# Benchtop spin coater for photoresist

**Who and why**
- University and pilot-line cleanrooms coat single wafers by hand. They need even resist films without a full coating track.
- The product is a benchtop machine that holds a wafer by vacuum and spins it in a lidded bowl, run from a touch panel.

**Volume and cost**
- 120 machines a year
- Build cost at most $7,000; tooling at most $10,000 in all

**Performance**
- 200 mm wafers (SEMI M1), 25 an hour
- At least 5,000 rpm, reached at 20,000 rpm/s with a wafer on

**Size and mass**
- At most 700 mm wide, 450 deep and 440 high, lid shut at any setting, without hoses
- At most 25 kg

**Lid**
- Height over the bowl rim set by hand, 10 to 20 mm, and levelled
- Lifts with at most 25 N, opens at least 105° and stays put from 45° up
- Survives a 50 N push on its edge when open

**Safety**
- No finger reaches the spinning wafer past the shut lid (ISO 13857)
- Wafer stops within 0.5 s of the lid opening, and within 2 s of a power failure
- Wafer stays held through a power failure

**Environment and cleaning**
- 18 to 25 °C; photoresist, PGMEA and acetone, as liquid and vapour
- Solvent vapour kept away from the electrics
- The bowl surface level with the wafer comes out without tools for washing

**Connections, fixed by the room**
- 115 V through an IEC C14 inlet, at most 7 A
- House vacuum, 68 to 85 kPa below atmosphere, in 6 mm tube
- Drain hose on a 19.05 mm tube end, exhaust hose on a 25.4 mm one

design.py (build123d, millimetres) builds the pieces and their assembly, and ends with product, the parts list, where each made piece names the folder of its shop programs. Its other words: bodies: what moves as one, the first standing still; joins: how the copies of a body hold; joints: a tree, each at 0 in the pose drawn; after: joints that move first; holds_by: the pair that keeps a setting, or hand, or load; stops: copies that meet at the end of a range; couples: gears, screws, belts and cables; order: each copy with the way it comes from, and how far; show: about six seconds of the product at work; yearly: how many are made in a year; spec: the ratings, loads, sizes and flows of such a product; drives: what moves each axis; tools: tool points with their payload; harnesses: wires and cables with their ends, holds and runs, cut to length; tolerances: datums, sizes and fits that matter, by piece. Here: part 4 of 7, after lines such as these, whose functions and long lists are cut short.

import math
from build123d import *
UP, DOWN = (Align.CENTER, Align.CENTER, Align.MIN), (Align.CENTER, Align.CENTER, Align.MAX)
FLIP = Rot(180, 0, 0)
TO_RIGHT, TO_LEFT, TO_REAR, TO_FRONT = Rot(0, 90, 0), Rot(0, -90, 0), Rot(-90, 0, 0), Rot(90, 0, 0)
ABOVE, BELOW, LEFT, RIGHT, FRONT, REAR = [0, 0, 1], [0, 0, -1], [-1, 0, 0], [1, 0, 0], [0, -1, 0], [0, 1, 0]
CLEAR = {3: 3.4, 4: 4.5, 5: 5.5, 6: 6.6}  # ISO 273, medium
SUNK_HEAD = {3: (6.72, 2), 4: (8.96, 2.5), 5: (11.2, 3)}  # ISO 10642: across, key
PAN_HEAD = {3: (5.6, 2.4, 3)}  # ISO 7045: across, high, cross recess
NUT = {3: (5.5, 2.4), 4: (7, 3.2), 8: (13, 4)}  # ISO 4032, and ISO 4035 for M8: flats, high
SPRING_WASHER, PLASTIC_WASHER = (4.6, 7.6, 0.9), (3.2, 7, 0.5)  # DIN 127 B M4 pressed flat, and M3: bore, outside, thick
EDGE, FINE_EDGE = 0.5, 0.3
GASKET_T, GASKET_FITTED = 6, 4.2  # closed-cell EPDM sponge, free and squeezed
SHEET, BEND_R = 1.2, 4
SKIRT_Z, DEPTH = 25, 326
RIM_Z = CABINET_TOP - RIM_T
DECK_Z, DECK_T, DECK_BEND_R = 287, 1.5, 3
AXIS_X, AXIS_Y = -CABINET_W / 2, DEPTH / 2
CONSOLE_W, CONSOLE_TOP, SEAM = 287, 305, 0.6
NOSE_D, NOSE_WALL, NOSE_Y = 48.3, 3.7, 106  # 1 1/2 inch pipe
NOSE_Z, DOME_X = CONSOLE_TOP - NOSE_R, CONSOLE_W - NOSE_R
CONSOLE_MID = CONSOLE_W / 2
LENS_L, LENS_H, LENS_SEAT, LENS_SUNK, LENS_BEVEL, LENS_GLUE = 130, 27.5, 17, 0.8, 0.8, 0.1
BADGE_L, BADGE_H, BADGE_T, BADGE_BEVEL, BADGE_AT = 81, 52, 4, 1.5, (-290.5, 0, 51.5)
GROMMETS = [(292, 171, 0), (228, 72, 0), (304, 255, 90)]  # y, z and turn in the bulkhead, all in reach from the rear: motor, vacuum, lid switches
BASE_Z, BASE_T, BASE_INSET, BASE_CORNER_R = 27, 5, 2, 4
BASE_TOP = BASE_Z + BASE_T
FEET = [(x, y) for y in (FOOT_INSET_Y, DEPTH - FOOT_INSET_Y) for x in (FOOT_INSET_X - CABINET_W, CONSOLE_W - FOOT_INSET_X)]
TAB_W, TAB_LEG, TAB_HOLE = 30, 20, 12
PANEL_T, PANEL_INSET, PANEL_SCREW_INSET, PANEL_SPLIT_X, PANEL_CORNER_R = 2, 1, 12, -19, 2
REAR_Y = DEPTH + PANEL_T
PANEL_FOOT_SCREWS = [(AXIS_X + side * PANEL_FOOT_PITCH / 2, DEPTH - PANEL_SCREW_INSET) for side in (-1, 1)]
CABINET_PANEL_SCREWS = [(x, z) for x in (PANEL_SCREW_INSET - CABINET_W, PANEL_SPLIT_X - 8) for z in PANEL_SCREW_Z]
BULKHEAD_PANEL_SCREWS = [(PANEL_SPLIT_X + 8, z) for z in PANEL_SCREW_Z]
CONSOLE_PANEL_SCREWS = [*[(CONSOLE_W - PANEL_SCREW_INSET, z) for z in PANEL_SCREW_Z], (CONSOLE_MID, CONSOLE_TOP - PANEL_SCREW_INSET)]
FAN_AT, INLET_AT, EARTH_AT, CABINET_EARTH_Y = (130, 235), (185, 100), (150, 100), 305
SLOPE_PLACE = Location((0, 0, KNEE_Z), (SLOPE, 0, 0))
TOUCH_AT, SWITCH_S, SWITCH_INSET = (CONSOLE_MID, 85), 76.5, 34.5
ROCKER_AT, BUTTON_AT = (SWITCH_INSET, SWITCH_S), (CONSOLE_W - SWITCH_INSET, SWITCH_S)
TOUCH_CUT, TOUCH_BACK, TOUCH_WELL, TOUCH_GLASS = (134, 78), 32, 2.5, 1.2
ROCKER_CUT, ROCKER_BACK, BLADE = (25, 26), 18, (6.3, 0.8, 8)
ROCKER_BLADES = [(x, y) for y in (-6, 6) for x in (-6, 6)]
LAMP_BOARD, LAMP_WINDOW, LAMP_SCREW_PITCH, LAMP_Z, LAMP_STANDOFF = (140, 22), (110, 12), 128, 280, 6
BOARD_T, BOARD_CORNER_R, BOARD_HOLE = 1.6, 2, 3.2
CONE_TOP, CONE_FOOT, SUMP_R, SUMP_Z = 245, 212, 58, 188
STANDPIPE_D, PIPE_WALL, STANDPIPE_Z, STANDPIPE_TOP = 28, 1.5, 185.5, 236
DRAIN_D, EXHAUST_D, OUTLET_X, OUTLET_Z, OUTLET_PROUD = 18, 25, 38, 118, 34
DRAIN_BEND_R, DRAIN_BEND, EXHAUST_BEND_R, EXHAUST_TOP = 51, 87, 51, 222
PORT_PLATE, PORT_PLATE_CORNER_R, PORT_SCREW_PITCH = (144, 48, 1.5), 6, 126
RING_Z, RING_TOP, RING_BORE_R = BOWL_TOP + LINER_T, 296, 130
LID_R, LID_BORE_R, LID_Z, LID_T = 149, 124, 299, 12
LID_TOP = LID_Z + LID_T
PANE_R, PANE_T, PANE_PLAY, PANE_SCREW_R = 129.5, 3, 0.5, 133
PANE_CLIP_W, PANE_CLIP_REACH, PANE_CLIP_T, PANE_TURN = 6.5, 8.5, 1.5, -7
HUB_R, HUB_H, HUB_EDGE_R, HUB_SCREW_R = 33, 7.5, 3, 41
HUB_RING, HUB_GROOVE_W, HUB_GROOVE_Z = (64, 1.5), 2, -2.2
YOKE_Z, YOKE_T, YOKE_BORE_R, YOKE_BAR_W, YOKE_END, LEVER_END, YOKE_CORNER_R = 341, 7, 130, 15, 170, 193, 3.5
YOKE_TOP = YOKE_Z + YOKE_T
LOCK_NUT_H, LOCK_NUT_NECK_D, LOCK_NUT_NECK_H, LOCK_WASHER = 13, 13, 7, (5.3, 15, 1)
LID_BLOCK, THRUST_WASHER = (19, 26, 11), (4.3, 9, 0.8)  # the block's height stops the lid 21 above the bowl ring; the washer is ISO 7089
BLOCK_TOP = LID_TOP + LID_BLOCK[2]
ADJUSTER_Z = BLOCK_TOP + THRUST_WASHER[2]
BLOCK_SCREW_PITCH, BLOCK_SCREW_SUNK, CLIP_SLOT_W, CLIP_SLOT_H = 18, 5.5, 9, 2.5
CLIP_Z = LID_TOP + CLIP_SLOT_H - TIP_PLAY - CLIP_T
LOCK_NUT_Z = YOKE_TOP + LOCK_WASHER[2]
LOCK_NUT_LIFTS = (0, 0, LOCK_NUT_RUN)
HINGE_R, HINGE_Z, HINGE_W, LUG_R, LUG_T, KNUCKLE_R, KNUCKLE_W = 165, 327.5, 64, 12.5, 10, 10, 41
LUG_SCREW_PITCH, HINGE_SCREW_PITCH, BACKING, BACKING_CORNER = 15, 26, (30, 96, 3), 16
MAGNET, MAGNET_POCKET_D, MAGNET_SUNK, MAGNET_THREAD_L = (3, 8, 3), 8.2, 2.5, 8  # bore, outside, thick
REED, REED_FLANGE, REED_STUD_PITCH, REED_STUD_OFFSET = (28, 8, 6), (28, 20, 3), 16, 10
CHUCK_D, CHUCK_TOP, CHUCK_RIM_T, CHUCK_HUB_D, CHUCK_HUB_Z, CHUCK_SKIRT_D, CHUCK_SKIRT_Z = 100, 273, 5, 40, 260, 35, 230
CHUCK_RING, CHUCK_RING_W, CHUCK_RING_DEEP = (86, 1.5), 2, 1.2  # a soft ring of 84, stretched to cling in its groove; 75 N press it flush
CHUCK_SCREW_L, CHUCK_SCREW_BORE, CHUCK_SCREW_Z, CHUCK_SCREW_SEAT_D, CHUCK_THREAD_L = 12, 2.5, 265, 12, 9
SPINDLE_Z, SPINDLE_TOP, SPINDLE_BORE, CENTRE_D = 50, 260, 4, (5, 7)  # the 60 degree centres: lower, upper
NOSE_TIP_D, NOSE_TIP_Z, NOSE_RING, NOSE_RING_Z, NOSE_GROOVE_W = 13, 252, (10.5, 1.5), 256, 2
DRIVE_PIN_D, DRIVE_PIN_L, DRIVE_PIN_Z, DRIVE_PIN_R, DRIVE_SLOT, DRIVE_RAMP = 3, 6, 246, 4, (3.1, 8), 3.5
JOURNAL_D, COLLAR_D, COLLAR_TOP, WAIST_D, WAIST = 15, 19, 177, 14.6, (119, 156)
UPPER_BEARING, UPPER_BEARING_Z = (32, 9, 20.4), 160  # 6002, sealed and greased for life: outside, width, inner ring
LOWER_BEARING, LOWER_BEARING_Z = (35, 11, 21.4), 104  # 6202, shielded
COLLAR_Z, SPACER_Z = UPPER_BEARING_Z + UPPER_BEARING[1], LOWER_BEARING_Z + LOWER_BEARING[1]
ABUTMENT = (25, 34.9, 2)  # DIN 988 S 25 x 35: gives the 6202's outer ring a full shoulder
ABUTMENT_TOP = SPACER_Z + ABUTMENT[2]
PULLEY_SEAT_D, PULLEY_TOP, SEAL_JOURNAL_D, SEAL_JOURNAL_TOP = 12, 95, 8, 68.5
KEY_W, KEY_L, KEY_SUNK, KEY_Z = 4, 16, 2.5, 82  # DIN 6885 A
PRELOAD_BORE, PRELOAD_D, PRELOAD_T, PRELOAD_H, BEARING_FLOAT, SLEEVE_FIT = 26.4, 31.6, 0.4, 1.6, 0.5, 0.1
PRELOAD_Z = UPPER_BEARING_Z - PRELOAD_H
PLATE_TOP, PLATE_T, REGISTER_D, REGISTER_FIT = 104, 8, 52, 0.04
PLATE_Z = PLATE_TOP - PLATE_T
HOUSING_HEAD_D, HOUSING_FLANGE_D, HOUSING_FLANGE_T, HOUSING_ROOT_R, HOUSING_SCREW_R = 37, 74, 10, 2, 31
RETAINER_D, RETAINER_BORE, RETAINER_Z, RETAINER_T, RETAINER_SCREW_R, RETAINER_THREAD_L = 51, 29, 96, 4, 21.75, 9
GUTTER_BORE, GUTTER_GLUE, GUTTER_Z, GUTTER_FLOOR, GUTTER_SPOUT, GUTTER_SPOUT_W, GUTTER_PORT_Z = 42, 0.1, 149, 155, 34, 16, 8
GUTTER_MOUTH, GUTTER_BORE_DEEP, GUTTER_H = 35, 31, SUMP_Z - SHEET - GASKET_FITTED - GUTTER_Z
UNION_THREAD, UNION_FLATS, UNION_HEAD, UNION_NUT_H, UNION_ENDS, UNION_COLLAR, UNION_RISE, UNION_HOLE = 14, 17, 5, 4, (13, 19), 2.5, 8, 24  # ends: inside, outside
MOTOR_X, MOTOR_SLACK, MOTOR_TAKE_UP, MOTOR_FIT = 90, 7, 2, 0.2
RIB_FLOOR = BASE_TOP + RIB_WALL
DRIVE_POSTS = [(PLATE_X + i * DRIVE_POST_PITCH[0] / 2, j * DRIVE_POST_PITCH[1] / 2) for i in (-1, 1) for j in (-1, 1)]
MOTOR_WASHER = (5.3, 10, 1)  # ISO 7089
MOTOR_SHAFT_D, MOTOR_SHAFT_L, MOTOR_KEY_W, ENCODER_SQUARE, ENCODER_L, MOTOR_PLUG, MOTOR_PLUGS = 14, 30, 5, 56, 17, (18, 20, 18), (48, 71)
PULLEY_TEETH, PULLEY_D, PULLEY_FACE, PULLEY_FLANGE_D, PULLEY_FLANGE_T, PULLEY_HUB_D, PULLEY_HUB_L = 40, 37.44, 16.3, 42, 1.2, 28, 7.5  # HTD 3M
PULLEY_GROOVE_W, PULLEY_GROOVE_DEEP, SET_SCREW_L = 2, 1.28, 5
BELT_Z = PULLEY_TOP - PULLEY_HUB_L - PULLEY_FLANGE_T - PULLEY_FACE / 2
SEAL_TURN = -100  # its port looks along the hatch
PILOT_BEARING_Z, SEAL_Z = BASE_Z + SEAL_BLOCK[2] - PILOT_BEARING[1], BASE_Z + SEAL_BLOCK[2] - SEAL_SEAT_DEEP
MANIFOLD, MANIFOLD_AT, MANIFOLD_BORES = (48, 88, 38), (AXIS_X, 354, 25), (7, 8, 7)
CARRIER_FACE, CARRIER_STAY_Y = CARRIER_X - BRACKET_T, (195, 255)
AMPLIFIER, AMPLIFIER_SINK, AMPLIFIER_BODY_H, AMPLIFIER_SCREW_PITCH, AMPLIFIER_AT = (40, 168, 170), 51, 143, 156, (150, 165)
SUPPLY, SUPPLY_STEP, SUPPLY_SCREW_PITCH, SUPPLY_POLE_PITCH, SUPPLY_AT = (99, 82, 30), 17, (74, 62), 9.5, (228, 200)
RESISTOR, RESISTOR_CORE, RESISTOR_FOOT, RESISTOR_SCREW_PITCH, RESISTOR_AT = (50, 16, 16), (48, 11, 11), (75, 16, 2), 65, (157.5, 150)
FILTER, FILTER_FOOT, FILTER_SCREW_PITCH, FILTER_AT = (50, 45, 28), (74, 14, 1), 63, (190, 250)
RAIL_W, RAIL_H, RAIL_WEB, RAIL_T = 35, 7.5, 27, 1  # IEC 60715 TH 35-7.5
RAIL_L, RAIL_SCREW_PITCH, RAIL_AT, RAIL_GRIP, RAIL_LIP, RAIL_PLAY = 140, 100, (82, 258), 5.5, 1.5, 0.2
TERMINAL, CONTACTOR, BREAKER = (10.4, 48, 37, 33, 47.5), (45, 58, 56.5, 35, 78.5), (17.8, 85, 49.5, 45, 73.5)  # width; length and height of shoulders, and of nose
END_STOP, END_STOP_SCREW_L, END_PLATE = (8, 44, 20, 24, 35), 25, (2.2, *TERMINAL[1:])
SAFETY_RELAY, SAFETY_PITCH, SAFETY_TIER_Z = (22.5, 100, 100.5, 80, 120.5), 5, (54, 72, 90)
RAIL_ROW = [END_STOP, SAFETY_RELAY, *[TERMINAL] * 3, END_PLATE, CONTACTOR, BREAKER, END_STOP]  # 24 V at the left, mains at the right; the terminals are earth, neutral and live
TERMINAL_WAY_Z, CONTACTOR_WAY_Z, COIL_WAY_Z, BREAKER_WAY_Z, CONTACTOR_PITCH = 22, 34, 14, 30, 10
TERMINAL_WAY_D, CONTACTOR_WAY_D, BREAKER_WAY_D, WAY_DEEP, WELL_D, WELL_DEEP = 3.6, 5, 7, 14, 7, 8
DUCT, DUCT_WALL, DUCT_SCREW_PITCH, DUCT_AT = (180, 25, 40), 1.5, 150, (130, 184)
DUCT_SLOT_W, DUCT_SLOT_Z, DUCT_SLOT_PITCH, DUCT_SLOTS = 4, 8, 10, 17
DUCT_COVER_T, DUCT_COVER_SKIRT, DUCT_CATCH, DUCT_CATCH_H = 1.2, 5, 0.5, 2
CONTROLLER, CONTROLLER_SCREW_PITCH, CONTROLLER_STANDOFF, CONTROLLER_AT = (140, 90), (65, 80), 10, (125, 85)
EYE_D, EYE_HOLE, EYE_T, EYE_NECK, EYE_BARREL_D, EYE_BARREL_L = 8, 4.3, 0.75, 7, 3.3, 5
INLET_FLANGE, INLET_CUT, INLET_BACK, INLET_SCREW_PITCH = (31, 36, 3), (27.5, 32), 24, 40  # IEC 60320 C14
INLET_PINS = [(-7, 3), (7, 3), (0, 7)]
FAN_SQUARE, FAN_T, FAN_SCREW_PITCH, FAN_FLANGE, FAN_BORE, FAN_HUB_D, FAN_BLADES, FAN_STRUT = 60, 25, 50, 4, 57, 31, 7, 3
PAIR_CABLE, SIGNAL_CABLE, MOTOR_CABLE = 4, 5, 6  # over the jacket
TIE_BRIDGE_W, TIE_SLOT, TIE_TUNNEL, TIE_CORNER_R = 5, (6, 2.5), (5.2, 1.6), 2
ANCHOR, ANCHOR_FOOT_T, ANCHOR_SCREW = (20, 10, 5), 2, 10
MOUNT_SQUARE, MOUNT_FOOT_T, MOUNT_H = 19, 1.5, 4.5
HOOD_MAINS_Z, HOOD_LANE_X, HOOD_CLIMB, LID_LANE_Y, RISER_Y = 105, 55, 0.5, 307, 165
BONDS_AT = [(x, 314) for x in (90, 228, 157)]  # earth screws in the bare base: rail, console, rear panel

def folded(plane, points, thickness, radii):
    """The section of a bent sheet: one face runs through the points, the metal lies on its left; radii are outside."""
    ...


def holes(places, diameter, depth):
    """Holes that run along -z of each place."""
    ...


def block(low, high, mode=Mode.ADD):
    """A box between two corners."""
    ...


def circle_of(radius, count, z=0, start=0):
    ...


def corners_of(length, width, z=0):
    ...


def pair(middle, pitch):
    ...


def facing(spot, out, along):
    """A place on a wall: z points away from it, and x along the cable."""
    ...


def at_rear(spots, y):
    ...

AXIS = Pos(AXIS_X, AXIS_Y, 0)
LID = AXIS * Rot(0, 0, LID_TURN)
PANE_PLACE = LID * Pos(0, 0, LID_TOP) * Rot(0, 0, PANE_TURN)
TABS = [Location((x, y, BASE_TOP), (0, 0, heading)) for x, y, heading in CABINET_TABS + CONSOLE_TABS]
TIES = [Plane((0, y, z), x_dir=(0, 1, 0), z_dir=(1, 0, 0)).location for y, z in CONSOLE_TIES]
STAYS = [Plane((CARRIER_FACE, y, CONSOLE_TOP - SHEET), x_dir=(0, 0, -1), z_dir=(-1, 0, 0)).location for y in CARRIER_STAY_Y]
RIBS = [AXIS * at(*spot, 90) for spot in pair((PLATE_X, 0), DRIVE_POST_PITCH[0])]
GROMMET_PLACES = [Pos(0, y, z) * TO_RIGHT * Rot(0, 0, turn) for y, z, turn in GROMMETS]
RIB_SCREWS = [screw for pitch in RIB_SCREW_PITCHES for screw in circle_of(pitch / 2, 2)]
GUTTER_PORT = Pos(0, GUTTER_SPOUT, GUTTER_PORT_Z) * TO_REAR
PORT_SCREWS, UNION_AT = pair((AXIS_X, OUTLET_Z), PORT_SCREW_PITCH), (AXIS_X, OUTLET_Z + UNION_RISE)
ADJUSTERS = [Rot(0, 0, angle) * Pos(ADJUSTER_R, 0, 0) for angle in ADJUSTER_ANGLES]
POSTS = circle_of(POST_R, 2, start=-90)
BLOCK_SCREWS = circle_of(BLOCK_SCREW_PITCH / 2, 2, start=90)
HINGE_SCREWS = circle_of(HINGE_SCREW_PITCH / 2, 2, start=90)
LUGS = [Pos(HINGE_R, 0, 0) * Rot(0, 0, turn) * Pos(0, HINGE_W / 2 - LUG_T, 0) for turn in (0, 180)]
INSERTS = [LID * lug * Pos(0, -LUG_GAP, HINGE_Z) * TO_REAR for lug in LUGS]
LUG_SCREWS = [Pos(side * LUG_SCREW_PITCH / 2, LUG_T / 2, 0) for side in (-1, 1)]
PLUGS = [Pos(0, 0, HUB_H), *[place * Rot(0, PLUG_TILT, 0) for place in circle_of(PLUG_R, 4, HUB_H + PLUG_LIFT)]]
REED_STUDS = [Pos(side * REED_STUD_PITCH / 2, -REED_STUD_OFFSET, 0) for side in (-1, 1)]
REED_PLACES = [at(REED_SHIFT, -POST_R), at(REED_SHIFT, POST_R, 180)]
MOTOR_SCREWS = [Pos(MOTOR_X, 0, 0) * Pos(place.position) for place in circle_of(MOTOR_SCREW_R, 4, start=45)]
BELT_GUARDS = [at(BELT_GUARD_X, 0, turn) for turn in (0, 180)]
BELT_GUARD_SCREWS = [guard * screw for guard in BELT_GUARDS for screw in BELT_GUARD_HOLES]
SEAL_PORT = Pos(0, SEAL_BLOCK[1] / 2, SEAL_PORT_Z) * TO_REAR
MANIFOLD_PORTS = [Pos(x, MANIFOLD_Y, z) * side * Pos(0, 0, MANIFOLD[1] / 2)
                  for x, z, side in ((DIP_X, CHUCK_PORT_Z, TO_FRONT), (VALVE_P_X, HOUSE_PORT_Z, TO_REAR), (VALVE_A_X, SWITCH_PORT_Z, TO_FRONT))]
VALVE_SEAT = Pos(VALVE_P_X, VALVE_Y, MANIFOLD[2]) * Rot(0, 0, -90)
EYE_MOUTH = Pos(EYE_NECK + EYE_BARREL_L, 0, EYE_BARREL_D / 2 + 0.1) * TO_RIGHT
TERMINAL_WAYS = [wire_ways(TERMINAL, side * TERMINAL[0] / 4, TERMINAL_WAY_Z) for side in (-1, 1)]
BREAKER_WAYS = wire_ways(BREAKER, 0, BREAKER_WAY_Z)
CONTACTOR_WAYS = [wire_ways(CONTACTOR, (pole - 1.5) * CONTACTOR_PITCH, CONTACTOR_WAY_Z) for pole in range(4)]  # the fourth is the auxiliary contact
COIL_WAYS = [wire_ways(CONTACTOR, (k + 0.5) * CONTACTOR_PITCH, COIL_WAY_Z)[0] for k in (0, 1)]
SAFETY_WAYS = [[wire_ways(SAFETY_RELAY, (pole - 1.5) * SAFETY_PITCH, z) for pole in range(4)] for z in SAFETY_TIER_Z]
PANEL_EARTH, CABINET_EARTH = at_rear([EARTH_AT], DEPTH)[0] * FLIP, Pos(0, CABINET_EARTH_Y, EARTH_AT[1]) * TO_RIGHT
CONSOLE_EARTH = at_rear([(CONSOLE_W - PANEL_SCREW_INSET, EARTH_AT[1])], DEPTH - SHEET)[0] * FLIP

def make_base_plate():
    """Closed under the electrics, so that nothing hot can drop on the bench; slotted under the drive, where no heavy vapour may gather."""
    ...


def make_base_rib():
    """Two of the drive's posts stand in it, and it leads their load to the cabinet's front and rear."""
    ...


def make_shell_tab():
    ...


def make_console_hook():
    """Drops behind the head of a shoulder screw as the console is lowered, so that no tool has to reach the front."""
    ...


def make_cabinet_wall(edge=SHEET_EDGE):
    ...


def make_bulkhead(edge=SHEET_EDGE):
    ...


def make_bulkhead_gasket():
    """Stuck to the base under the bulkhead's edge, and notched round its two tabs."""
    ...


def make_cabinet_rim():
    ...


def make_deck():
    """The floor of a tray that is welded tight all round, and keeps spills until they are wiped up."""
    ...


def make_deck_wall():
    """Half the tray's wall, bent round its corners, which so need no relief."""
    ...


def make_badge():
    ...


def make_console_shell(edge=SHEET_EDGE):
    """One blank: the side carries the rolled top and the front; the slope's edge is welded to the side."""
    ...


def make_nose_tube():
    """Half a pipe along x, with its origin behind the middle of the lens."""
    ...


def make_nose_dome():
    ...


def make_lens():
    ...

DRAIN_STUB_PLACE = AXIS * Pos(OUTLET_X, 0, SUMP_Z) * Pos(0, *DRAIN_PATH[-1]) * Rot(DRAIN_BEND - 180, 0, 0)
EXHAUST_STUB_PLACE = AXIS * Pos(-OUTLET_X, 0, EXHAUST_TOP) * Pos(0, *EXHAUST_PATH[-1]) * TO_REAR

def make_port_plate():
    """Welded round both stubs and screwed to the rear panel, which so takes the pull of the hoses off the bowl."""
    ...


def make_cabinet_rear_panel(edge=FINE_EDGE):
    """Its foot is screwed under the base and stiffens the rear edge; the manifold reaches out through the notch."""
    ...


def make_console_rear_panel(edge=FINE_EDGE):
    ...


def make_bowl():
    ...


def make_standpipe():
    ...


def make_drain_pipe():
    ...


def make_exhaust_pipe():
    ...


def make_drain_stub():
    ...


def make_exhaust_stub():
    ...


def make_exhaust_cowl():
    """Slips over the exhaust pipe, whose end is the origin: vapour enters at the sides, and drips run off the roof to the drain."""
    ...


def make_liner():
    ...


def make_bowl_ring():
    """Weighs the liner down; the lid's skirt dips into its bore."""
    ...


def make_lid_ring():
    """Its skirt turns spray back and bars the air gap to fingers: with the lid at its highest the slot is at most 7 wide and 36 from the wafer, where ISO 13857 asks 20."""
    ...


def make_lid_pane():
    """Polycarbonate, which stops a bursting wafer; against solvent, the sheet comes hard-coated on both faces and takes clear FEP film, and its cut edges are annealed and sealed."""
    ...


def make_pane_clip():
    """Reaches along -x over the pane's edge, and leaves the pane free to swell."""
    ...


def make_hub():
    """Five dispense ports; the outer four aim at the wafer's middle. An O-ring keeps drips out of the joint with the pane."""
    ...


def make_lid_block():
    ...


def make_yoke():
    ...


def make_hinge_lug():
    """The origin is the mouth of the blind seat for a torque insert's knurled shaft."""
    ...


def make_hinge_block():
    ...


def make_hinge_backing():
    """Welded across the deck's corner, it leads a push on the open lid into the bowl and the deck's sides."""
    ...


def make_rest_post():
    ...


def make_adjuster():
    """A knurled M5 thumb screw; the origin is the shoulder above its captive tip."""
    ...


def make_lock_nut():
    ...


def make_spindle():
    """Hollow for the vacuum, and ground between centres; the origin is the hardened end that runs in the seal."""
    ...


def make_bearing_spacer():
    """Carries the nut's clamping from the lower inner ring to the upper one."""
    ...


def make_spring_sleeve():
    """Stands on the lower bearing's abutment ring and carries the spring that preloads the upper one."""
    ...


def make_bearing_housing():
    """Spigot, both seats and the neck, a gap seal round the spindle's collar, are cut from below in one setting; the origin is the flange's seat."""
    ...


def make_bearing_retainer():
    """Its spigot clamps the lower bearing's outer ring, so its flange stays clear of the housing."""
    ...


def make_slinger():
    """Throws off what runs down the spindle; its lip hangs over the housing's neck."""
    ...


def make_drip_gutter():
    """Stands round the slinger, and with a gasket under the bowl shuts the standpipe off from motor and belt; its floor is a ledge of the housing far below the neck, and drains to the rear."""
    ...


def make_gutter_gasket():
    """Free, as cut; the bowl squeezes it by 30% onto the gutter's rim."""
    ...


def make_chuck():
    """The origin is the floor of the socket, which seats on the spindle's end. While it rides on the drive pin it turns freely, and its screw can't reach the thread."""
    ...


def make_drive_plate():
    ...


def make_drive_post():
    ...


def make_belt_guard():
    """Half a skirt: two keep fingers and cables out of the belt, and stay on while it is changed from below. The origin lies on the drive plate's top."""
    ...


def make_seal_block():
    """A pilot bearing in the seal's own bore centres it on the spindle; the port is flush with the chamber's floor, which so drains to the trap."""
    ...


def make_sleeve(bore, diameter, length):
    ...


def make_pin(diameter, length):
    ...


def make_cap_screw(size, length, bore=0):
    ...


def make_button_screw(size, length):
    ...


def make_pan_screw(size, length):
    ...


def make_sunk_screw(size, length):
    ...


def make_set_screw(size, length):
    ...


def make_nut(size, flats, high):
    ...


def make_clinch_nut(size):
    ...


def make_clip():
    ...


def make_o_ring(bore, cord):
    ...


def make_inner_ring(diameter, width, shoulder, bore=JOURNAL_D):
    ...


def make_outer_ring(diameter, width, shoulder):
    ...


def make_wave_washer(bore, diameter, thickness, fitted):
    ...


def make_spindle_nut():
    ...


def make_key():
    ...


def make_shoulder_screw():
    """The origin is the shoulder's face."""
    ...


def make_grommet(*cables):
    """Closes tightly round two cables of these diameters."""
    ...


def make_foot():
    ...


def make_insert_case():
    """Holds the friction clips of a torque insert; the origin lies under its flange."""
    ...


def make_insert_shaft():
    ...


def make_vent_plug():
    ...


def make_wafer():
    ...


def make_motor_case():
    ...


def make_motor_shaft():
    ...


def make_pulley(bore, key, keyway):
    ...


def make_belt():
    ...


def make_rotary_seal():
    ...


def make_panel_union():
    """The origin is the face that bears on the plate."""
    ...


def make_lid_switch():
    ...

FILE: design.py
def make_ring_terminal():
    with BuildPart() as terminal:
        Cylinder(EYE_D / 2, EYE_T, align=UP)
        block((0, -EYE_T, 0), (EYE_NECK, EYE_T, EYE_T))
        with Locations(EYE_MOUTH):
            Cylinder(EYE_BARREL_D / 2, EYE_BARREL_L, align=DOWN)
        holes([EYE_MOUTH], EYE_BARREL_D - 2 * EYE_T, EYE_BARREL_L - EYE_T)
        holes([(0, 0, EYE_T)], EYE_HOLE, EYE_T)
    return terminal.part


def make_tie_anchor():
    """The cable runs along x over the bridge; the screw stands beside it, and stays in reach."""
    length, width, high = ANCHOR
    with BuildPart() as anchor:
        with BuildSketch(), Locations((0, ANCHOR_SCREW / 2)):
            RectangleRounded(width, length, TIE_CORNER_R)
        extrude(amount=ANCHOR_FOOT_T)
        Box(width, TIE_BRIDGE_W, high, align=UP)
        with Locations((0, 0, ANCHOR_FOOT_T)):
            Box(TIE_TUNNEL[0], TIE_BRIDGE_W, TIE_TUNNEL[1], align=UP, mode=Mode.SUBTRACT)
        holes([(0, ANCHOR_SCREW, ANCHOR_FOOT_T)], CLEAR[4], ANCHOR_FOOT_T)
    return anchor.part


def make_tie_mount():
    """The cable runs along x over the bridge."""
    with BuildPart() as mount:
        with BuildSketch():
            RectangleRounded(MOUNT_SQUARE, MOUNT_SQUARE, TIE_CORNER_R)
        extrude(amount=MOUNT_FOOT_T)
        Box(MOUNT_SQUARE / 2, TIE_BRIDGE_W, MOUNT_H, align=UP)
        with Locations((0, 0, MOUNT_FOOT_T)):
            Box(TIE_TUNNEL[0], TIE_BRIDGE_W, TIE_TUNNEL[1], align=UP, mode=Mode.SUBTRACT)
    return mount.part


def make_mounting_rail():
    brim, web, under = RAIL_W / 2, RAIL_WEB / 2, RAIL_H - RAIL_T
    hat = [(-brim, under), (-web, under), (-web, 0), (web, 0), (web, under), (brim, under)]
    with BuildPart() as rail:
        extrude(folded(Plane.YZ, hat, RAIL_T, [1.8 * RAIL_T] * 4), RAIL_L / 2, both=True)
        holes(circle_of(RAIL_SCREW_PITCH / 2, 2, RAIL_T), CLEAR[4], RAIL_T)
    return rail.part


def make_rail_case(width, length, shoulder, nose, high):
    """The body of a unit whose lips take the flanges of a rail along x."""
    with BuildPart() as case:
        Box(width, length, shoulder, align=UP)
        Box(width, nose, high, align=UP)
        chamfer(case.edges().filter_by(Axis.X).group_by(Axis.Z)[-1], RAIL_LIP)
        with Locations((0, 0, RAIL_GRIP)):
            Box(width, RAIL_W - 2 * RAIL_LIP, RAIL_GRIP, align=DOWN, mode=Mode.SUBTRACT)
            Box(width, RAIL_W + RAIL_PLAY, RAIL_T + RAIL_PLAY, align=DOWN, mode=Mode.SUBTRACT)
    return case.part


def make_end_stop():
    """Its screw bears on the rail's web, and so draws the lips up against the flanges."""
    *_, shoulder, _, high = END_STOP
    with BuildPart() as stop:
        add(make_rail_case(*END_STOP))
        with Locations((0, 0, high)):
            CounterBoreHole(3 / 2, (PAN_HEAD[3][0] + EDGE) / 2, high - shoulder)
    return stop.part


def make_rail_terminal():
    """Four clamps on one current bar."""
    width, length, *_, high = TERMINAL
    with BuildPart() as terminal:
        add(make_rail_case(*TERMINAL))
        holes(sum(TERMINAL_WAYS, []), TERMINAL_WAY_D, WAY_DEEP)
        holes(corners_of(width / 2, length / 2, high), TERMINAL_WAY_D, WELL_DEEP)  # screw wells
    return terminal.part


def make_contactor():
    width, length, shoulder, nose, high = CONTACTOR
    with BuildPart() as contactor:
        add(make_rail_case(*CONTACTOR))
        holes(sum(CONTACTOR_WAYS, COIL_WAYS), CONTACTOR_WAY_D, WAY_DEEP)
        with Locations((0, 0, shoulder)), GridLocations(CONTACTOR_PITCH, (length + nose) / 2, len(CONTACTOR_WAYS), 2):  # screw wells
            Cylinder(WELL_D / 2, WELL_DEEP, align=DOWN, mode=Mode.SUBTRACT)
        with Locations((0, 0, high)):  # the armature's window
            Box(width / 2, nose / 4, 3, align=DOWN, mode=Mode.SUBTRACT)
    return contactor.part


def make_breaker():
    width, length, shoulder, nose, high = BREAKER
    with BuildPart() as breaker:
        add(make_rail_case(*BREAKER))
        holes(BREAKER_WAYS, BREAKER_WAY_D, WAY_DEEP)
        holes(circle_of((length + nose) / 4, 2, shoulder, 90), WELL_D, WELL_DEEP)  # screw wells
        with Locations((0, -nose / 6, high)):  # the toggle, on
            Box(width - 4, nose / 2.5, 4, align=DOWN, mode=Mode.SUBTRACT)
            Box(width - 6, 4, 14, rotation=(-35, 0, 0))
    return breaker.part


def make_safety_relay():
    width, *_, high = SAFETY_RELAY
    with BuildPart() as relay:
        add(make_rail_case(*SAFETY_RELAY))
        holes([mouth for tier in SAFETY_WAYS for pole in tier for mouth in pole], TERMINAL_WAY_D, WAY_DEEP)  # three tiers of four clamps on each side
        holes([(0, 0, high)], width / 3, RAIL_LIP)  # the delay's dial
    return relay.part


def make_duct():
    length, width, high = DUCT
    with BuildPart() as duct:
        with BuildSketch(Plane.YZ):
            Rectangle(width, high, align=(Align.CENTER, Align.MIN))
            with Locations((0, DUCT_WALL)):
                Rectangle(width - 2 * DUCT_WALL, high, align=(Align.CENTER, Align.MIN), mode=Mode.SUBTRACT)
            with Locations(*pair((0, high - DUCT_COVER_SKIRT), width)):  # the cover's catches
                Rectangle(2 * DUCT_CATCH, DUCT_CATCH_H, align=(Align.CENTER, Align.MIN), mode=Mode.SUBTRACT)
        extrude(amount=length / 2, both=True)
        with Locations((0, 0, DUCT_SLOT_Z)), GridLocations(DUCT_SLOT_PITCH, 0, DUCT_SLOTS, 1):
            Box(DUCT_SLOT_W, width, high, align=UP, mode=Mode.SUBTRACT)
        holes(circle_of(DUCT_SCREW_PITCH / 2, 2, DUCT_WALL), CLEAR[4], DUCT_WALL)
    return duct.part


def make_duct_cover():
    """The origin lies on the tips of the duct's fingers."""
    inside, outside, catch = DUCT[1] / 2, DUCT[1] / 2 + DUCT_COVER_T, DUCT_CATCH_H - DUCT_COVER_SKIRT
    with BuildPart() as cover:
        with BuildSketch(Plane.YZ):
            Polygon((0, 0), (inside, 0), (inside, catch), (inside - DUCT_CATCH, catch), (inside, -DUCT_COVER_SKIRT), (outside, -DUCT_COVER_SKIRT), (outside, DUCT_COVER_T), (0, DUCT_COVER_T), align=None)
            mirror(about=Plane.YZ)
        extrude(amount=DUCT[0] / 2, both=True)
        fillet(cover.edges().filter_by(Axis.X).group_by(Axis.Z)[-1], DUCT_COVER_T)
    return cover.part

def make_mains_inlet():
    width, high, flange = INLET_FLANGE
    with BuildPart() as inlet:
        with BuildSketch():
            RectangleRounded(width, high, 2)
            SlotCenterToCenter(INLET_SCREW_PITCH, 10)
        extrude(amount=flange)
        with BuildSketch():
            RectangleRounded(INLET_CUT[0] - 0.4, INLET_CUT[1] - 0.4, 2.3)
        extrude(amount=-INLET_BACK)
        with BuildSketch(Plane.XY.offset(flange)), Locations((0, 5)):
            Polygon((-12.3, -8.3), (12.3, -8.3), (12.3, 3.3), (7.3, 8.3), (-7.3, 8.3), (-12.3, 3.3), align=None)
        extrude(amount=-16.5, mode=Mode.SUBTRACT)
        with Locations(*[(x, y, flange - 1.5) for x, y in INLET_PINS]):
            Box(2, 4, INLET_BACK, align=DOWN)
        with Locations(*[(x, y, -INLET_BACK) for x, y in INLET_PINS]):
            Box(*BLADE, rotation=(0, 0, 90), align=DOWN)
        with BuildSketch(Plane.XY.offset(flange)), Locations((0, -10.2)):  # fuse drawer
            Rectangle(24, 8)
            Rectangle(23, 7, mode=Mode.SUBTRACT)
        extrude(amount=-1.5, mode=Mode.SUBTRACT)
        with Locations(*circle_of(INLET_SCREW_PITCH / 2, 2, flange)):
            CounterSinkHole(CLEAR[3] / 2, SUNK_HEAD[3][0] / 2, flange, counter_sink_angle=90)
    return inlet.part


def make_fan_frame():
    with BuildPart() as frame:
        with BuildSketch(Plane.XY, Plane.XY.offset(FAN_T - FAN_FLANGE)):
            RectangleRounded(FAN_SQUARE, FAN_SQUARE, FAN_FLANGE)
        extrude(amount=FAN_FLANGE)
        Cylinder(FAN_SQUARE / 2 - 0.2, FAN_T, align=UP)
        holes([(0, 0, FAN_T)], FAN_BORE, FAN_T)
        Cylinder(FAN_HUB_D / 2, FAN_STRUT, align=UP)
        Cylinder(FAN_STRUT, 0.7 * FAN_T, align=UP)
        with PolarLocations((FAN_BORE + FAN_HUB_D) / 4, 3, 90):
            Box((FAN_BORE - FAN_HUB_D) / 2 + 1, FAN_STRUT, FAN_STRUT, align=UP)
        holes(corners_of(FAN_SCREW_PITCH, FAN_SCREW_PITCH, FAN_T), CLEAR[4], FAN_T)
    return frame.part


def make_fan_rotor():
    high = FAN_T - FAN_STRUT - 4 * EDGE
    with BuildPart() as rotor:
        with Locations((0, 0, FAN_STRUT + EDGE + high / 2)):
            Cylinder(FAN_HUB_D / 2, high)
            with PolarLocations(FAN_BORE / 3, FAN_BLADES):
                Box(FAN_BORE / 3, high, 1, rotation=(50, 0, 0))
            Cylinder(FAN_BORE / 2 - 1, high, mode=Mode.INTERSECT)
        holes([(0, 0, 0.7 * FAN_T + 0.1)], 2 * FAN_STRUT + 0.1, FAN_T)
    return rotor.part


# Where the bought units and the cables' ends lie
MANIFOLD_PLACE = Pos(*MANIFOLD_AT)
VALVE_PLACE = MANIFOLD_PLACE * VALVE_SEAT
VACUUM_SWITCH_PLACE = MANIFOLD_PLACE * MANIFOLD_PORTS[2]
SEAL_PLACE = AXIS * Pos(0, 0, BASE_Z) * Rot(0, 0, SEAL_TURN)
SEAL_FITTING, HOUSE_FITTING, GUTTER_FITTING = SEAL_PLACE * SEAL_PORT, MANIFOLD_PLACE * MANIFOLD_PORTS[1], AXIS * Pos(0, 0, GUTTER_Z) * GUTTER_PORT
ELBOW_PLACE = MANIFOLD_PLACE * MANIFOLD_PORTS[0]
UNION_PLACE = at_rear([UNION_AT], DEPTH)[0]
MOTOR_PLACE = AXIS * Pos(MOTOR_X, 0, PLATE_TOP) * Rot(0, 180, 0)
SPINDLE_PULLEY_PLACE = AXIS * Pos(0, 0, PULLEY_TOP) * FLIP
MOTOR_PULLEY_PLACE = AXIS * Pos(MOTOR_X, 0, PULLEY_TOP) * Rot(0, 0, 90) * FLIP
LID_SWITCHES = [LID * reed * Pos(0, 0, DECK_Z - DECK_T) for reed in REED_PLACES]
MAGNETS = [LID * post * Pos(0, 0, DECK_Z + MAGNET_SUNK) for post in POSTS]
TOUCH_PLACE, ROCKER_PLACE, BUTTON_PLACE = [SLOPE_PLACE * Pos(*spot, 0) for spot in (TOUCH_AT, ROCKER_AT, BUTTON_AT)]
AMPLIFIER_PLACE = Pos(CARRIER_FACE, *AMPLIFIER_AT) * TO_LEFT * Rot(0, 0, -90)
SUPPLY_PLACE = Pos(CARRIER_FACE, *SUPPLY_AT) * TO_LEFT * Rot(0, 0, 180)
RESISTOR_PLACE, FILTER_PLACE, RAIL_PLACE, DUCT_PLACE, *BONDS = [Pos(*spot, BASE_TOP) for spot in (RESISTOR_AT, FILTER_AT, RAIL_AT, DUCT_AT, *BONDS_AT)]
ROW_WIDTHS = [unit[0] for unit in RAIL_ROW]
LEFT_STOP, SAFETY_PLACE, *TERMINALS, END_PLATE_PLACE, CONTACTOR_PLACE, BREAKER_PLACE, RIGHT_STOP = [
    RAIL_PLACE * Pos((sum(ROW_WIDTHS[:k]) - sum(ROW_WIDTHS[k + 1:])) / 2, 0, RAIL_H - RAIL_GRIP) for k in range(len(RAIL_ROW))]
CONTROLLER_Z = BASE_TOP + CONTROLLER_STANDOFF
CONTROLLER_PLACE = Pos(*CONTROLLER_AT, CONTROLLER_Z)
LAMP_BOARD_Y = NOSE_Y + LAMP_STANDOFF + BOARD_T
LAMP_PLACE = Pos(CONSOLE_MID, LAMP_BOARD_Y, LAMP_Z) * TO_FRONT
INLET_PLACE = at_rear([INLET_AT], REAR_Y)[0] * Rot(0, 0, 180)
FAN_PLACE = at_rear([FAN_AT], DEPTH - FAN_T)[0]  # it blows inward: air leaks from the console to the bowl's cabinet, and no vapour the other way
INLET_TABS = [INLET_PLACE * Pos(x, y, -INLET_BACK - BLADE[2]) * Rot(0, 0, 90) * FLIP for x, y in INLET_PINS]
ROCKER_TABS = [ROCKER_PLACE * Pos(x, y, -ROCKER_BACK - BLADE[2]) * FLIP for x, y in ROCKER_BLADES]
EARTH_STUDS = [PANEL_EARTH * Pos(0, 0, -PANEL_T), CABINET_EARTH * Pos(0, 0, -SHEET), CONSOLE_EARTH * Pos(0, 0, -SHEET)]
EARTH_POINTS = {  # stud or screw, seat and the eye's turn; each eye has a nut or screw of its own
    "inlet": ("Earth stud-1", PANEL_EARTH, 90), "panel": ("Earth stud-1", PANEL_EARTH * Pos(0, 0, EYE_T + SPRING_WASHER[2] + NUT[4][1]), -90),
    "cabinet": ("Earth stud-2", CABINET_EARTH, 0), "console": ("Earth stud-3", CONSOLE_EARTH, -135),
    "rail bond": ("Earth screw-1", BONDS[0], 180), "console bond": ("Earth screw-2", BONDS[1], 0), "panel bond": ("Earth screw-3", BONDS[2], 0)}
EYES = {name: seat * Rot(0, 0, turn) for name, (_, seat, turn) in EARTH_POINTS.items()}
EARTH_WASHERS = [place * Pos(0, 0, EYE_T) for place in EYES.values()]
MOUNTS = {  # adhesive tie mounts: what each sticks to, and its place
    **{f"deck {k}": ("Deck-1", facing((AXIS_X + x, LID_LANE_Y, DECK_Z - DECK_T), BELOW, RIGHT)) for k, x in enumerate((-55, 55), 1)},
    **{f"wall {k}": (wall, facing((-SHEET, y, GROMMETS[2][1]), LEFT, REAR)) for k, (wall, y) in enumerate((("Cabinet wall-1", 100), ("Bulkhead-1", 170), ("Bulkhead-1", 240)), 1)},
    "vacuum": ("Bulkhead-1", facing((0, 150, GROMMETS[1][1]), RIGHT, FRONT)),
    "riser": ("Bulkhead-1", facing((0, RISER_Y, 130), RIGHT, ABOVE)),
    "encoder": ("Bulkhead-1", facing((0, 196, 180), RIGHT, FRONT)),
    "lid drop": ("Bulkhead-1", facing((0, 311, 205), RIGHT, BELOW)),
    "control": ("Servo amplifier-1", facing((100, AMPLIFIER_AT[0] - AMPLIFIER[0] / 2, 105), FRONT, LEFT)),
    "pairs": ("Bulkhead-1", facing((0, 200, 222), RIGHT, REAR)),
    **{f"apron {k}": ("Console shell-1", facing((x, SHEET, HOOD_MAINS_Z), REAR, RIGHT)) for k, x in enumerate((70, 160, 250), 1)},
    **{f"side {k}": ("Console shell-1", facing((CONSOLE_W - SHEET, y, HOOD_MAINS_Z + HOOD_CLIMB * (y - 20)), LEFT, (0, 1, HOOD_CLIMB))) for k, y in enumerate((60, 160, 260), 1)},
    **{f"screen {k}": ("Touch panel-1", TOUCH_PLACE * facing((x, 20, -TOUCH_BACK), BELOW, LEFT)) for k, x in enumerate((50, -50), 1)},
    "nose": ("Console shell-1", facing((HOOD_LANE_X, NOSE_Y + SHEET, 260), REAR, ABOVE)),
    **{f"roof {k}": ("Console shell-1", facing((HOOD_LANE_X, y, CONSOLE_TOP - SHEET), BELOW, REAR)) for k, y in enumerate((160, 245), 1)},
    "fan": ("Console rear panel-1", facing((65, DEPTH, 200), FRONT, ABOVE))}
PANEL_SCREWS = CABINET_PANEL_SCREWS + BULKHEAD_PANEL_SCREWS + CONSOLE_PANEL_SCREWS

if __name__ == "__main__":
    m3_button, m4_button, m4_short_button = make_button_screw(3, 6), make_button_screw(4, 8), make_button_screw(4, 6)
    m3_cap, m4_cap, m5_cap, m6_cap, m4_sunk = make_cap_screw(3, 12), make_cap_screw(4, 8), make_cap_screw(5, 16), make_cap_screw(6, 20), make_sunk_screw(4, 16)
    m3_clinch, m4_clinch, m4_nut = make_clinch_nut(3), make_clinch_nut(4), make_nut(4, *NUT[4])

    def copies_of(piece, places):
        return [place * piece for place in places]

    assembly = Compound(children=[
        Pos(0, 0, BASE_TOP) * make_base_plate(),  # Base plate-1
        *copies_of(make_foot(), [Pos(x, y, 0) for x, y in FEET]),  # Foot
        *copies_of(make_nut(8, *NUT[8]), [Pos(x, y, BASE_Z) * FLIP for x, y in FEET]),  # Foot nut
        *copies_of(make_base_rib(), [rib * Pos(0, 0, BASE_TOP) for rib in RIBS]),  # Base rib
        *copies_of(m4_cap, [rib * screw * Pos(0, 0, RIB_FLOOR) for rib in RIBS for screw in RIB_SCREWS]),  # Rib screw
        *copies_of(make_shell_tab(), TABS + STAYS),  # Shell tab
        *copies_of(make_tie_mount(), [place for _, place in MOUNTS.values()]),  # Cable tie mount
        *copies_of(make_console_hook(), TIES),  # Console hook
        *copies_of(m4_clinch, [tab * Pos(TAB_HOLE, 0, DECK_T) for tab in TABS]),  # Tab nut
        *copies_of(make_button_screw(4, 10), [tab * Pos(TAB_HOLE, 0, -BASE_T) * FLIP for tab in TABS]),  # Tab screw
        *copies_of(m4_clinch, [tie * Pos(TAB_HOLE, 0, -SHEET) * FLIP for tie in TIES]),  # Tie nut
        *copies_of(make_shoulder_screw(), [tie * Pos(TAB_HOLE, 0, 0) for tie in TIES]),  # Tie screw
        Pos(0, 0, SKIRT_Z) * make_cabinet_wall(),  # Cabinet wall-1
        Pos(0, 0, SKIRT_Z) * make_bulkhead(),  # Bulkhead-1
        Pos(-SHEET, AXIS_Y, BASE_TOP) * make_bulkhead_gasket(),  # Bulkhead gasket-1
        AXIS * Pos(0, 0, RIM_Z) * make_cabinet_rim(),  # Cabinet rim-1
        AXIS * Pos(0, 0, DECK_Z) * make_deck(),  # Deck-1
        *copies_of(make_deck_wall(), [AXIS * place for place in circle_of(0, 2, DECK_Z)]),  # Deck wall
        Pos(*BADGE_AT) * TO_FRONT * make_badge(),  # Badge-1
        GROMMET_PLACES[0] * make_grommet(MOTOR_CABLE, SIGNAL_CABLE),  # Motor grommet-1
        *copies_of(make_grommet(PAIR_CABLE, PAIR_CABLE), [GROMMET_PLACES[1] * Pos(0, 0, -SHEET) * FLIP, GROMMET_PLACES[2]]),  # Grommet
        Pos(0, 0, SKIRT_Z) * make_console_shell(),  # Console shell-1
        Pos(CONSOLE_MID, NOSE_Y, NOSE_Z) * make_nose_tube(),  # Nose tube-1
        Pos(DOME_X, NOSE_Y, NOSE_Z) * make_nose_dome(),  # Nose dome-1
        Pos(CONSOLE_MID, NOSE_Y - LENS_SEAT, NOSE_Z) * TO_FRONT * make_lens(),  # Lens-1
        Pos(0, DEPTH, SKIRT_Z) * make_cabinet_rear_panel(),  # Cabinet rear panel-1
        Pos(0, DEPTH, SKIRT_Z) * make_console_rear_panel(),  # Console rear panel-1
        *copies_of(m4_clinch, [place * FLIP for place in at_rear(PANEL_SCREWS, DEPTH - SHEET)]),  # Panel nut
        *copies_of(m4_button, at_rear(PANEL_SCREWS, REAR_Y)),  # Panel screw
        *copies_of(m4_button, [Pos(x, y, SKIRT_Z) * FLIP for x, y in PANEL_FOOT_SCREWS]),  # Panel foot screw
        AXIS * Pos(0, 0, SUMP_Z) * make_bowl(),  # Bowl-1
        AXIS * Pos(0, 0, STANDPIPE_Z) * make_standpipe(),  # Standpipe-1
        AXIS * Pos(OUTLET_X, 0, SUMP_Z) * make_drain_pipe(),  # Drain pipe-1
        AXIS * Pos(-OUTLET_X, 0, EXHAUST_TOP) * make_exhaust_pipe(),  # Exhaust pipe-1
        DRAIN_STUB_PLACE * make_drain_stub(),  # Drain stub-1
        EXHAUST_STUB_PLACE * make_exhaust_stub(),  # Exhaust stub-1
        Pos(AXIS_X, DEPTH, OUTLET_Z) * make_port_plate(),  # Port plate-1
        *copies_of(m4_clinch, [place * FLIP for place in at_rear(PORT_SCREWS, DEPTH - PORT_PLATE[2])]),  # Port plate nut
        *copies_of(m4_button, at_rear(PORT_SCREWS, REAR_Y)),  # Port plate screw
        UNION_PLACE * make_panel_union(),  # Leak outlet-1
        UNION_PLACE * Pos(0, 0, -PORT_PLATE[2]) * FLIP * make_nut(UNION_THREAD, UNION_FLATS, UNION_NUT_H),  # Leak outlet nut-1
        AXIS * Pos(-OUTLET_X, 0, EXHAUST_TOP) * make_exhaust_cowl(),  # Exhaust cowl-1
        AXIS * Pos(0, 0, RING_Z) * make_liner(),  # Liner-1
        AXIS * Pos(0, 0, RING_Z) * make_bowl_ring(),  # Bowl ring-1
        LID * Pos(HINGE_R, 0, DECK_Z) * make_hinge_block(),  # Hinge block-1
        LID * Pos(HINGE_R, 0, DECK_Z - DECK_T) * make_hinge_backing(),  # Hinge backing-1
        *copies_of(m5_cap, [LID * Pos(HINGE_R, 0, DECK_Z - DECK_T - BACKING[2]) * screw * FLIP for screw in HINGE_SCREWS]),  # Hinge screw
        *copies_of(make_insert_case(), INSERTS),  # Torque insert case
        *copies_of(make_insert_shaft(), INSERTS),  # Torque insert shaft
        *copies_of(make_hinge_lug(), [LID * lug * Pos(0, 0, HINGE_Z) for lug in LUGS]),  # Hinge lug
        LID * Pos(0, 0, YOKE_Z) * make_yoke(),  # Yoke-1
        *copies_of(m4_sunk, [LID * lug * screw * Pos(0, 0, YOKE_TOP) for lug in LUGS for screw in LUG_SCREWS]),  # Lug screw
        *copies_of(make_rest_post(), [LID * post * Pos(0, 0, DECK_Z) for post in POSTS]),  # Rest post
        *copies_of(m4_sunk, [LID * post * Pos(0, 0, YOKE_TOP) for post in POSTS]),  # Rest post screw
        *copies_of(make_sleeve(*MAGNET), MAGNETS),  # Lid magnet
        *copies_of(make_sleeve(*PLASTIC_WASHER), [magnet * FLIP for magnet in MAGNETS]),  # Magnet washer
        *copies_of(make_button_screw(3, 10), [magnet * Pos(0, 0, -PLASTIC_WASHER[2]) * FLIP for magnet in MAGNETS]),  # Magnet screw
        *copies_of(make_lid_switch(), LID_SWITCHES),  # Lid switch
        *copies_of(make_pin(3, 10), [switch * stud * Pos(0, 0, DECK_T) * FLIP for switch in LID_SWITCHES for stud in REED_STUDS]),  # Lid switch stud
        *copies_of(make_nut(3, *NUT[3]), [switch * stud * Pos(0, 0, -REED_FLANGE[2]) * FLIP for switch in LID_SWITCHES for stud in REED_STUDS]),  # Lid switch nut
        *copies_of(make_adjuster(), [LID * place * Pos(0, 0, ADJUSTER_Z) for place in ADJUSTERS]),  # Adjuster
        *copies_of(make_sleeve(*THRUST_WASHER), [LID * place * Pos(0, 0, BLOCK_TOP) for place in ADJUSTERS]),  # Thrust washer
        *copies_of(make_lock_nut(), [LID * place * Pos(0, 0, LOCK_NUT_Z + lift) for place, lift in zip(ADJUSTERS, LOCK_NUT_LIFTS)]),  # Lock nut
        *copies_of(make_sleeve(*LOCK_WASHER), [LID * place * Pos(0, 0, YOKE_TOP) for place in ADJUSTERS]),  # Lock nut washer
        *copies_of(make_clip(), [LID * place * Pos(0, 0, CLIP_Z) for place in ADJUSTERS]),  # Adjuster clip
        *copies_of(make_lid_block(), [LID * place * Pos(0, 0, LID_TOP) for place in ADJUSTERS]),  # Lid block
        *copies_of(m3_cap, [LID * place * screw * Pos(0, 0, LID_Z + BLOCK_SCREW_SUNK) * FLIP for place in ADJUSTERS for screw in BLOCK_SCREWS]),  # Lid block screw
        LID * Pos(0, 0, LID_Z) * make_lid_ring(),  # Lid ring-1
        PANE_PLACE * make_lid_pane(),  # Lid pane-1
        *copies_of(make_pane_clip(), [LID * place for place in circle_of(PANE_SCREW_R, 4, LID_TOP, 45)]),  # Pane clip
        *copies_of(make_pan_screw(3, 8), [LID * place for place in circle_of(PANE_SCREW_R, 4, LID_TOP + PANE_CLIP_T, 45)]),  # Pane screw
        PANE_PLACE * make_hub(),  # Hub-1
        PANE_PLACE * Pos(0, 0, HUB_GROOVE_Z + HUB_GROOVE_W / 2) * make_o_ring(*HUB_RING),  # Hub O-ring-1
        *copies_of(make_sleeve(*PLASTIC_WASHER), [PANE_PLACE * place for place in circle_of(HUB_SCREW_R, 4, start=45)]),  # Hub washer
        *copies_of(make_pan_screw(3, 10), [PANE_PLACE * place for place in circle_of(HUB_SCREW_R, 4, PLASTIC_WASHER[2], 45)]),  # Hub screw
        *copies_of(make_vent_plug(), [PANE_PLACE * place for place in PLUGS]),  # Vent plug
        AXIS * Pos(0, 0, SPINDLE_Z) * make_spindle(),  # Spindle-1
        AXIS * Pos(0, 0, UPPER_BEARING_Z) * make_inner_ring(*UPPER_BEARING),  # Upper bearing inner ring-1
        AXIS * Pos(0, 0, UPPER_BEARING_Z) * make_outer_ring(*UPPER_BEARING),  # Upper bearing outer ring-1
        AXIS * Pos(0, 0, LOWER_BEARING_Z) * make_inner_ring(*LOWER_BEARING),  # Lower bearing inner ring-1
        AXIS * Pos(0, 0, LOWER_BEARING_Z) * make_outer_ring(*LOWER_BEARING),  # Lower bearing outer ring-1

        AXIS * Pos(0, 0, SPACER_Z) * make_bearing_spacer(),  # Bearing spacer-1
        AXIS * Pos(0, 0, LOWER_BEARING_Z) * FLIP * make_spindle_nut(),  # Spindle nut-1
        AXIS * Pos(0, 0, SPACER_Z) * make_sleeve(*ABUTMENT),  # Abutment ring-1
        AXIS * Pos(0, 0, ABUTMENT_TOP) * make_spring_sleeve(),  # Spring sleeve-1
        AXIS * Pos(0, 0, PRELOAD_Z) * make_wave_washer(PRELOAD_BORE, PRELOAD_D, PRELOAD_T, PRELOAD_H),  # Preload spring-1
        AXIS * Pos(0, 0, PLATE_TOP) * make_bearing_housing(),  # Bearing housing-1
        *copies_of(m5_cap, [AXIS * place for place in circle_of(HOUSING_SCREW_R, 4, PLATE_TOP + HOUSING_FLANGE_T, 45)]),  # Housing screw, thread lock
        AXIS * Pos(0, 0, RETAINER_Z) * make_bearing_retainer(),  # Bearing retainer-1
        *copies_of(m3_cap, [AXIS * place * FLIP for place in circle_of(RETAINER_SCREW_R, 4, RETAINER_Z, 45)]),  # Retainer screw, thread lock
        AXIS * Pos(0, 0, COLLAR_TOP) * make_slinger(),  # Slinger-1
        AXIS * Pos(0, 0, GUTTER_Z) * make_drip_gutter(),  # Drip gutter-1
        AXIS * Pos(0, 0, GUTTER_Z + GUTTER_H + (GASKET_FITTED - GASKET_T) / 2) * make_gutter_gasket(),  # Gutter gasket-1
        AXIS * Pos(DRIVE_PIN_R, 0, DRIVE_PIN_Z) * TO_RIGHT * make_pin(DRIVE_PIN_D, DRIVE_PIN_L),  # Drive pin-1
        AXIS * Pos(0, 0, NOSE_RING_Z) * make_o_ring(*NOSE_RING),  # Spindle O-ring-1
        AXIS * Pos(0, 0, SPINDLE_TOP) * make_chuck(),  # Chuck-1
        AXIS * Pos(0, 0, CHUCK_SCREW_Z) * make_cap_screw(6, CHUCK_SCREW_L, CHUCK_SCREW_BORE),  # Chuck screw-1
        AXIS * Pos(0, 0, CHUCK_TOP - CHUCK_RING_DEEP + CHUCK_RING[1] / 2) * make_o_ring(*CHUCK_RING),  # Chuck O-ring-1
        AXIS * Pos(0, 0, CHUCK_TOP) * make_wafer(),  # Wafer-1
        AXIS * Pos(PULLEY_SEAT_D / 2 - KEY_SUNK, 0, KEY_Z) * TO_RIGHT * make_key(),  # Pulley key-1
        SPINDLE_PULLEY_PLACE * make_pulley(PULLEY_SEAT_D, KEY_W, 1.8),  # Spindle pulley-1
        MOTOR_PULLEY_PLACE * make_pulley(MOTOR_SHAFT_D, MOTOR_KEY_W, 2.3),  # Motor pulley-1
        *copies_of(make_set_screw(4, SET_SCREW_L), [place * Pos(0, bore / 2 + SET_SCREW_L, PULLEY_HUB_L / 2) * TO_REAR for place, bore in ((SPINDLE_PULLEY_PLACE, PULLEY_SEAT_D), (MOTOR_PULLEY_PLACE, MOTOR_SHAFT_D))]),  # Pulley set screw, thread lock
        AXIS * Pos(0, 0, BELT_Z) * make_belt(),  # Timing belt-1
        MOTOR_PLACE * make_motor_case(),  # Motor case-1
        MOTOR_PLACE * make_motor_shaft(),  # Motor shaft-1
        *copies_of(m5_cap, [AXIS * place * Pos(0, 0, PLATE_Z - MOTOR_WASHER[2]) * FLIP for place in MOTOR_SCREWS]),  # Motor screw, thread lock
        *copies_of(make_sleeve(*MOTOR_WASHER), [AXIS * place * Pos(0, 0, PLATE_Z) * FLIP for place in MOTOR_SCREWS]),  # Motor washer
        AXIS * Pos(0, 0, PLATE_TOP) * make_drive_plate(),  # Drive plate-1
        *copies_of(make_belt_guard(), [AXIS * Pos(0, 0, PLATE_TOP) * guard for guard in BELT_GUARDS]),  # Belt guard
        *copies_of(m3_button, [AXIS * Pos(0, 0, PLATE_TOP) * screw * Pos(0, 0, SHEET) for screw in BELT_GUARD_SCREWS]),  # Belt guard screw, thread lock
        *copies_of(make_drive_post(), [AXIS * Pos(x, y, RIB_FLOOR) for x, y in DRIVE_POSTS]),  # Drive post
        *copies_of(m6_cap, [AXIS * Pos(x, y, BASE_Z) * FLIP for x, y in DRIVE_POSTS]),  # Drive post screw, thread lock
        *copies_of(m6_cap, [AXIS * Pos(x, y, PLATE_TOP) for x, y in DRIVE_POSTS]),  # Drive plate screw, thread lock
        SEAL_PLACE * make_seal_block(),  # Seal block-1
        AXIS * Pos(0, 0, SEAL_Z) * make_rotary_seal(),  # Rotary seal-1
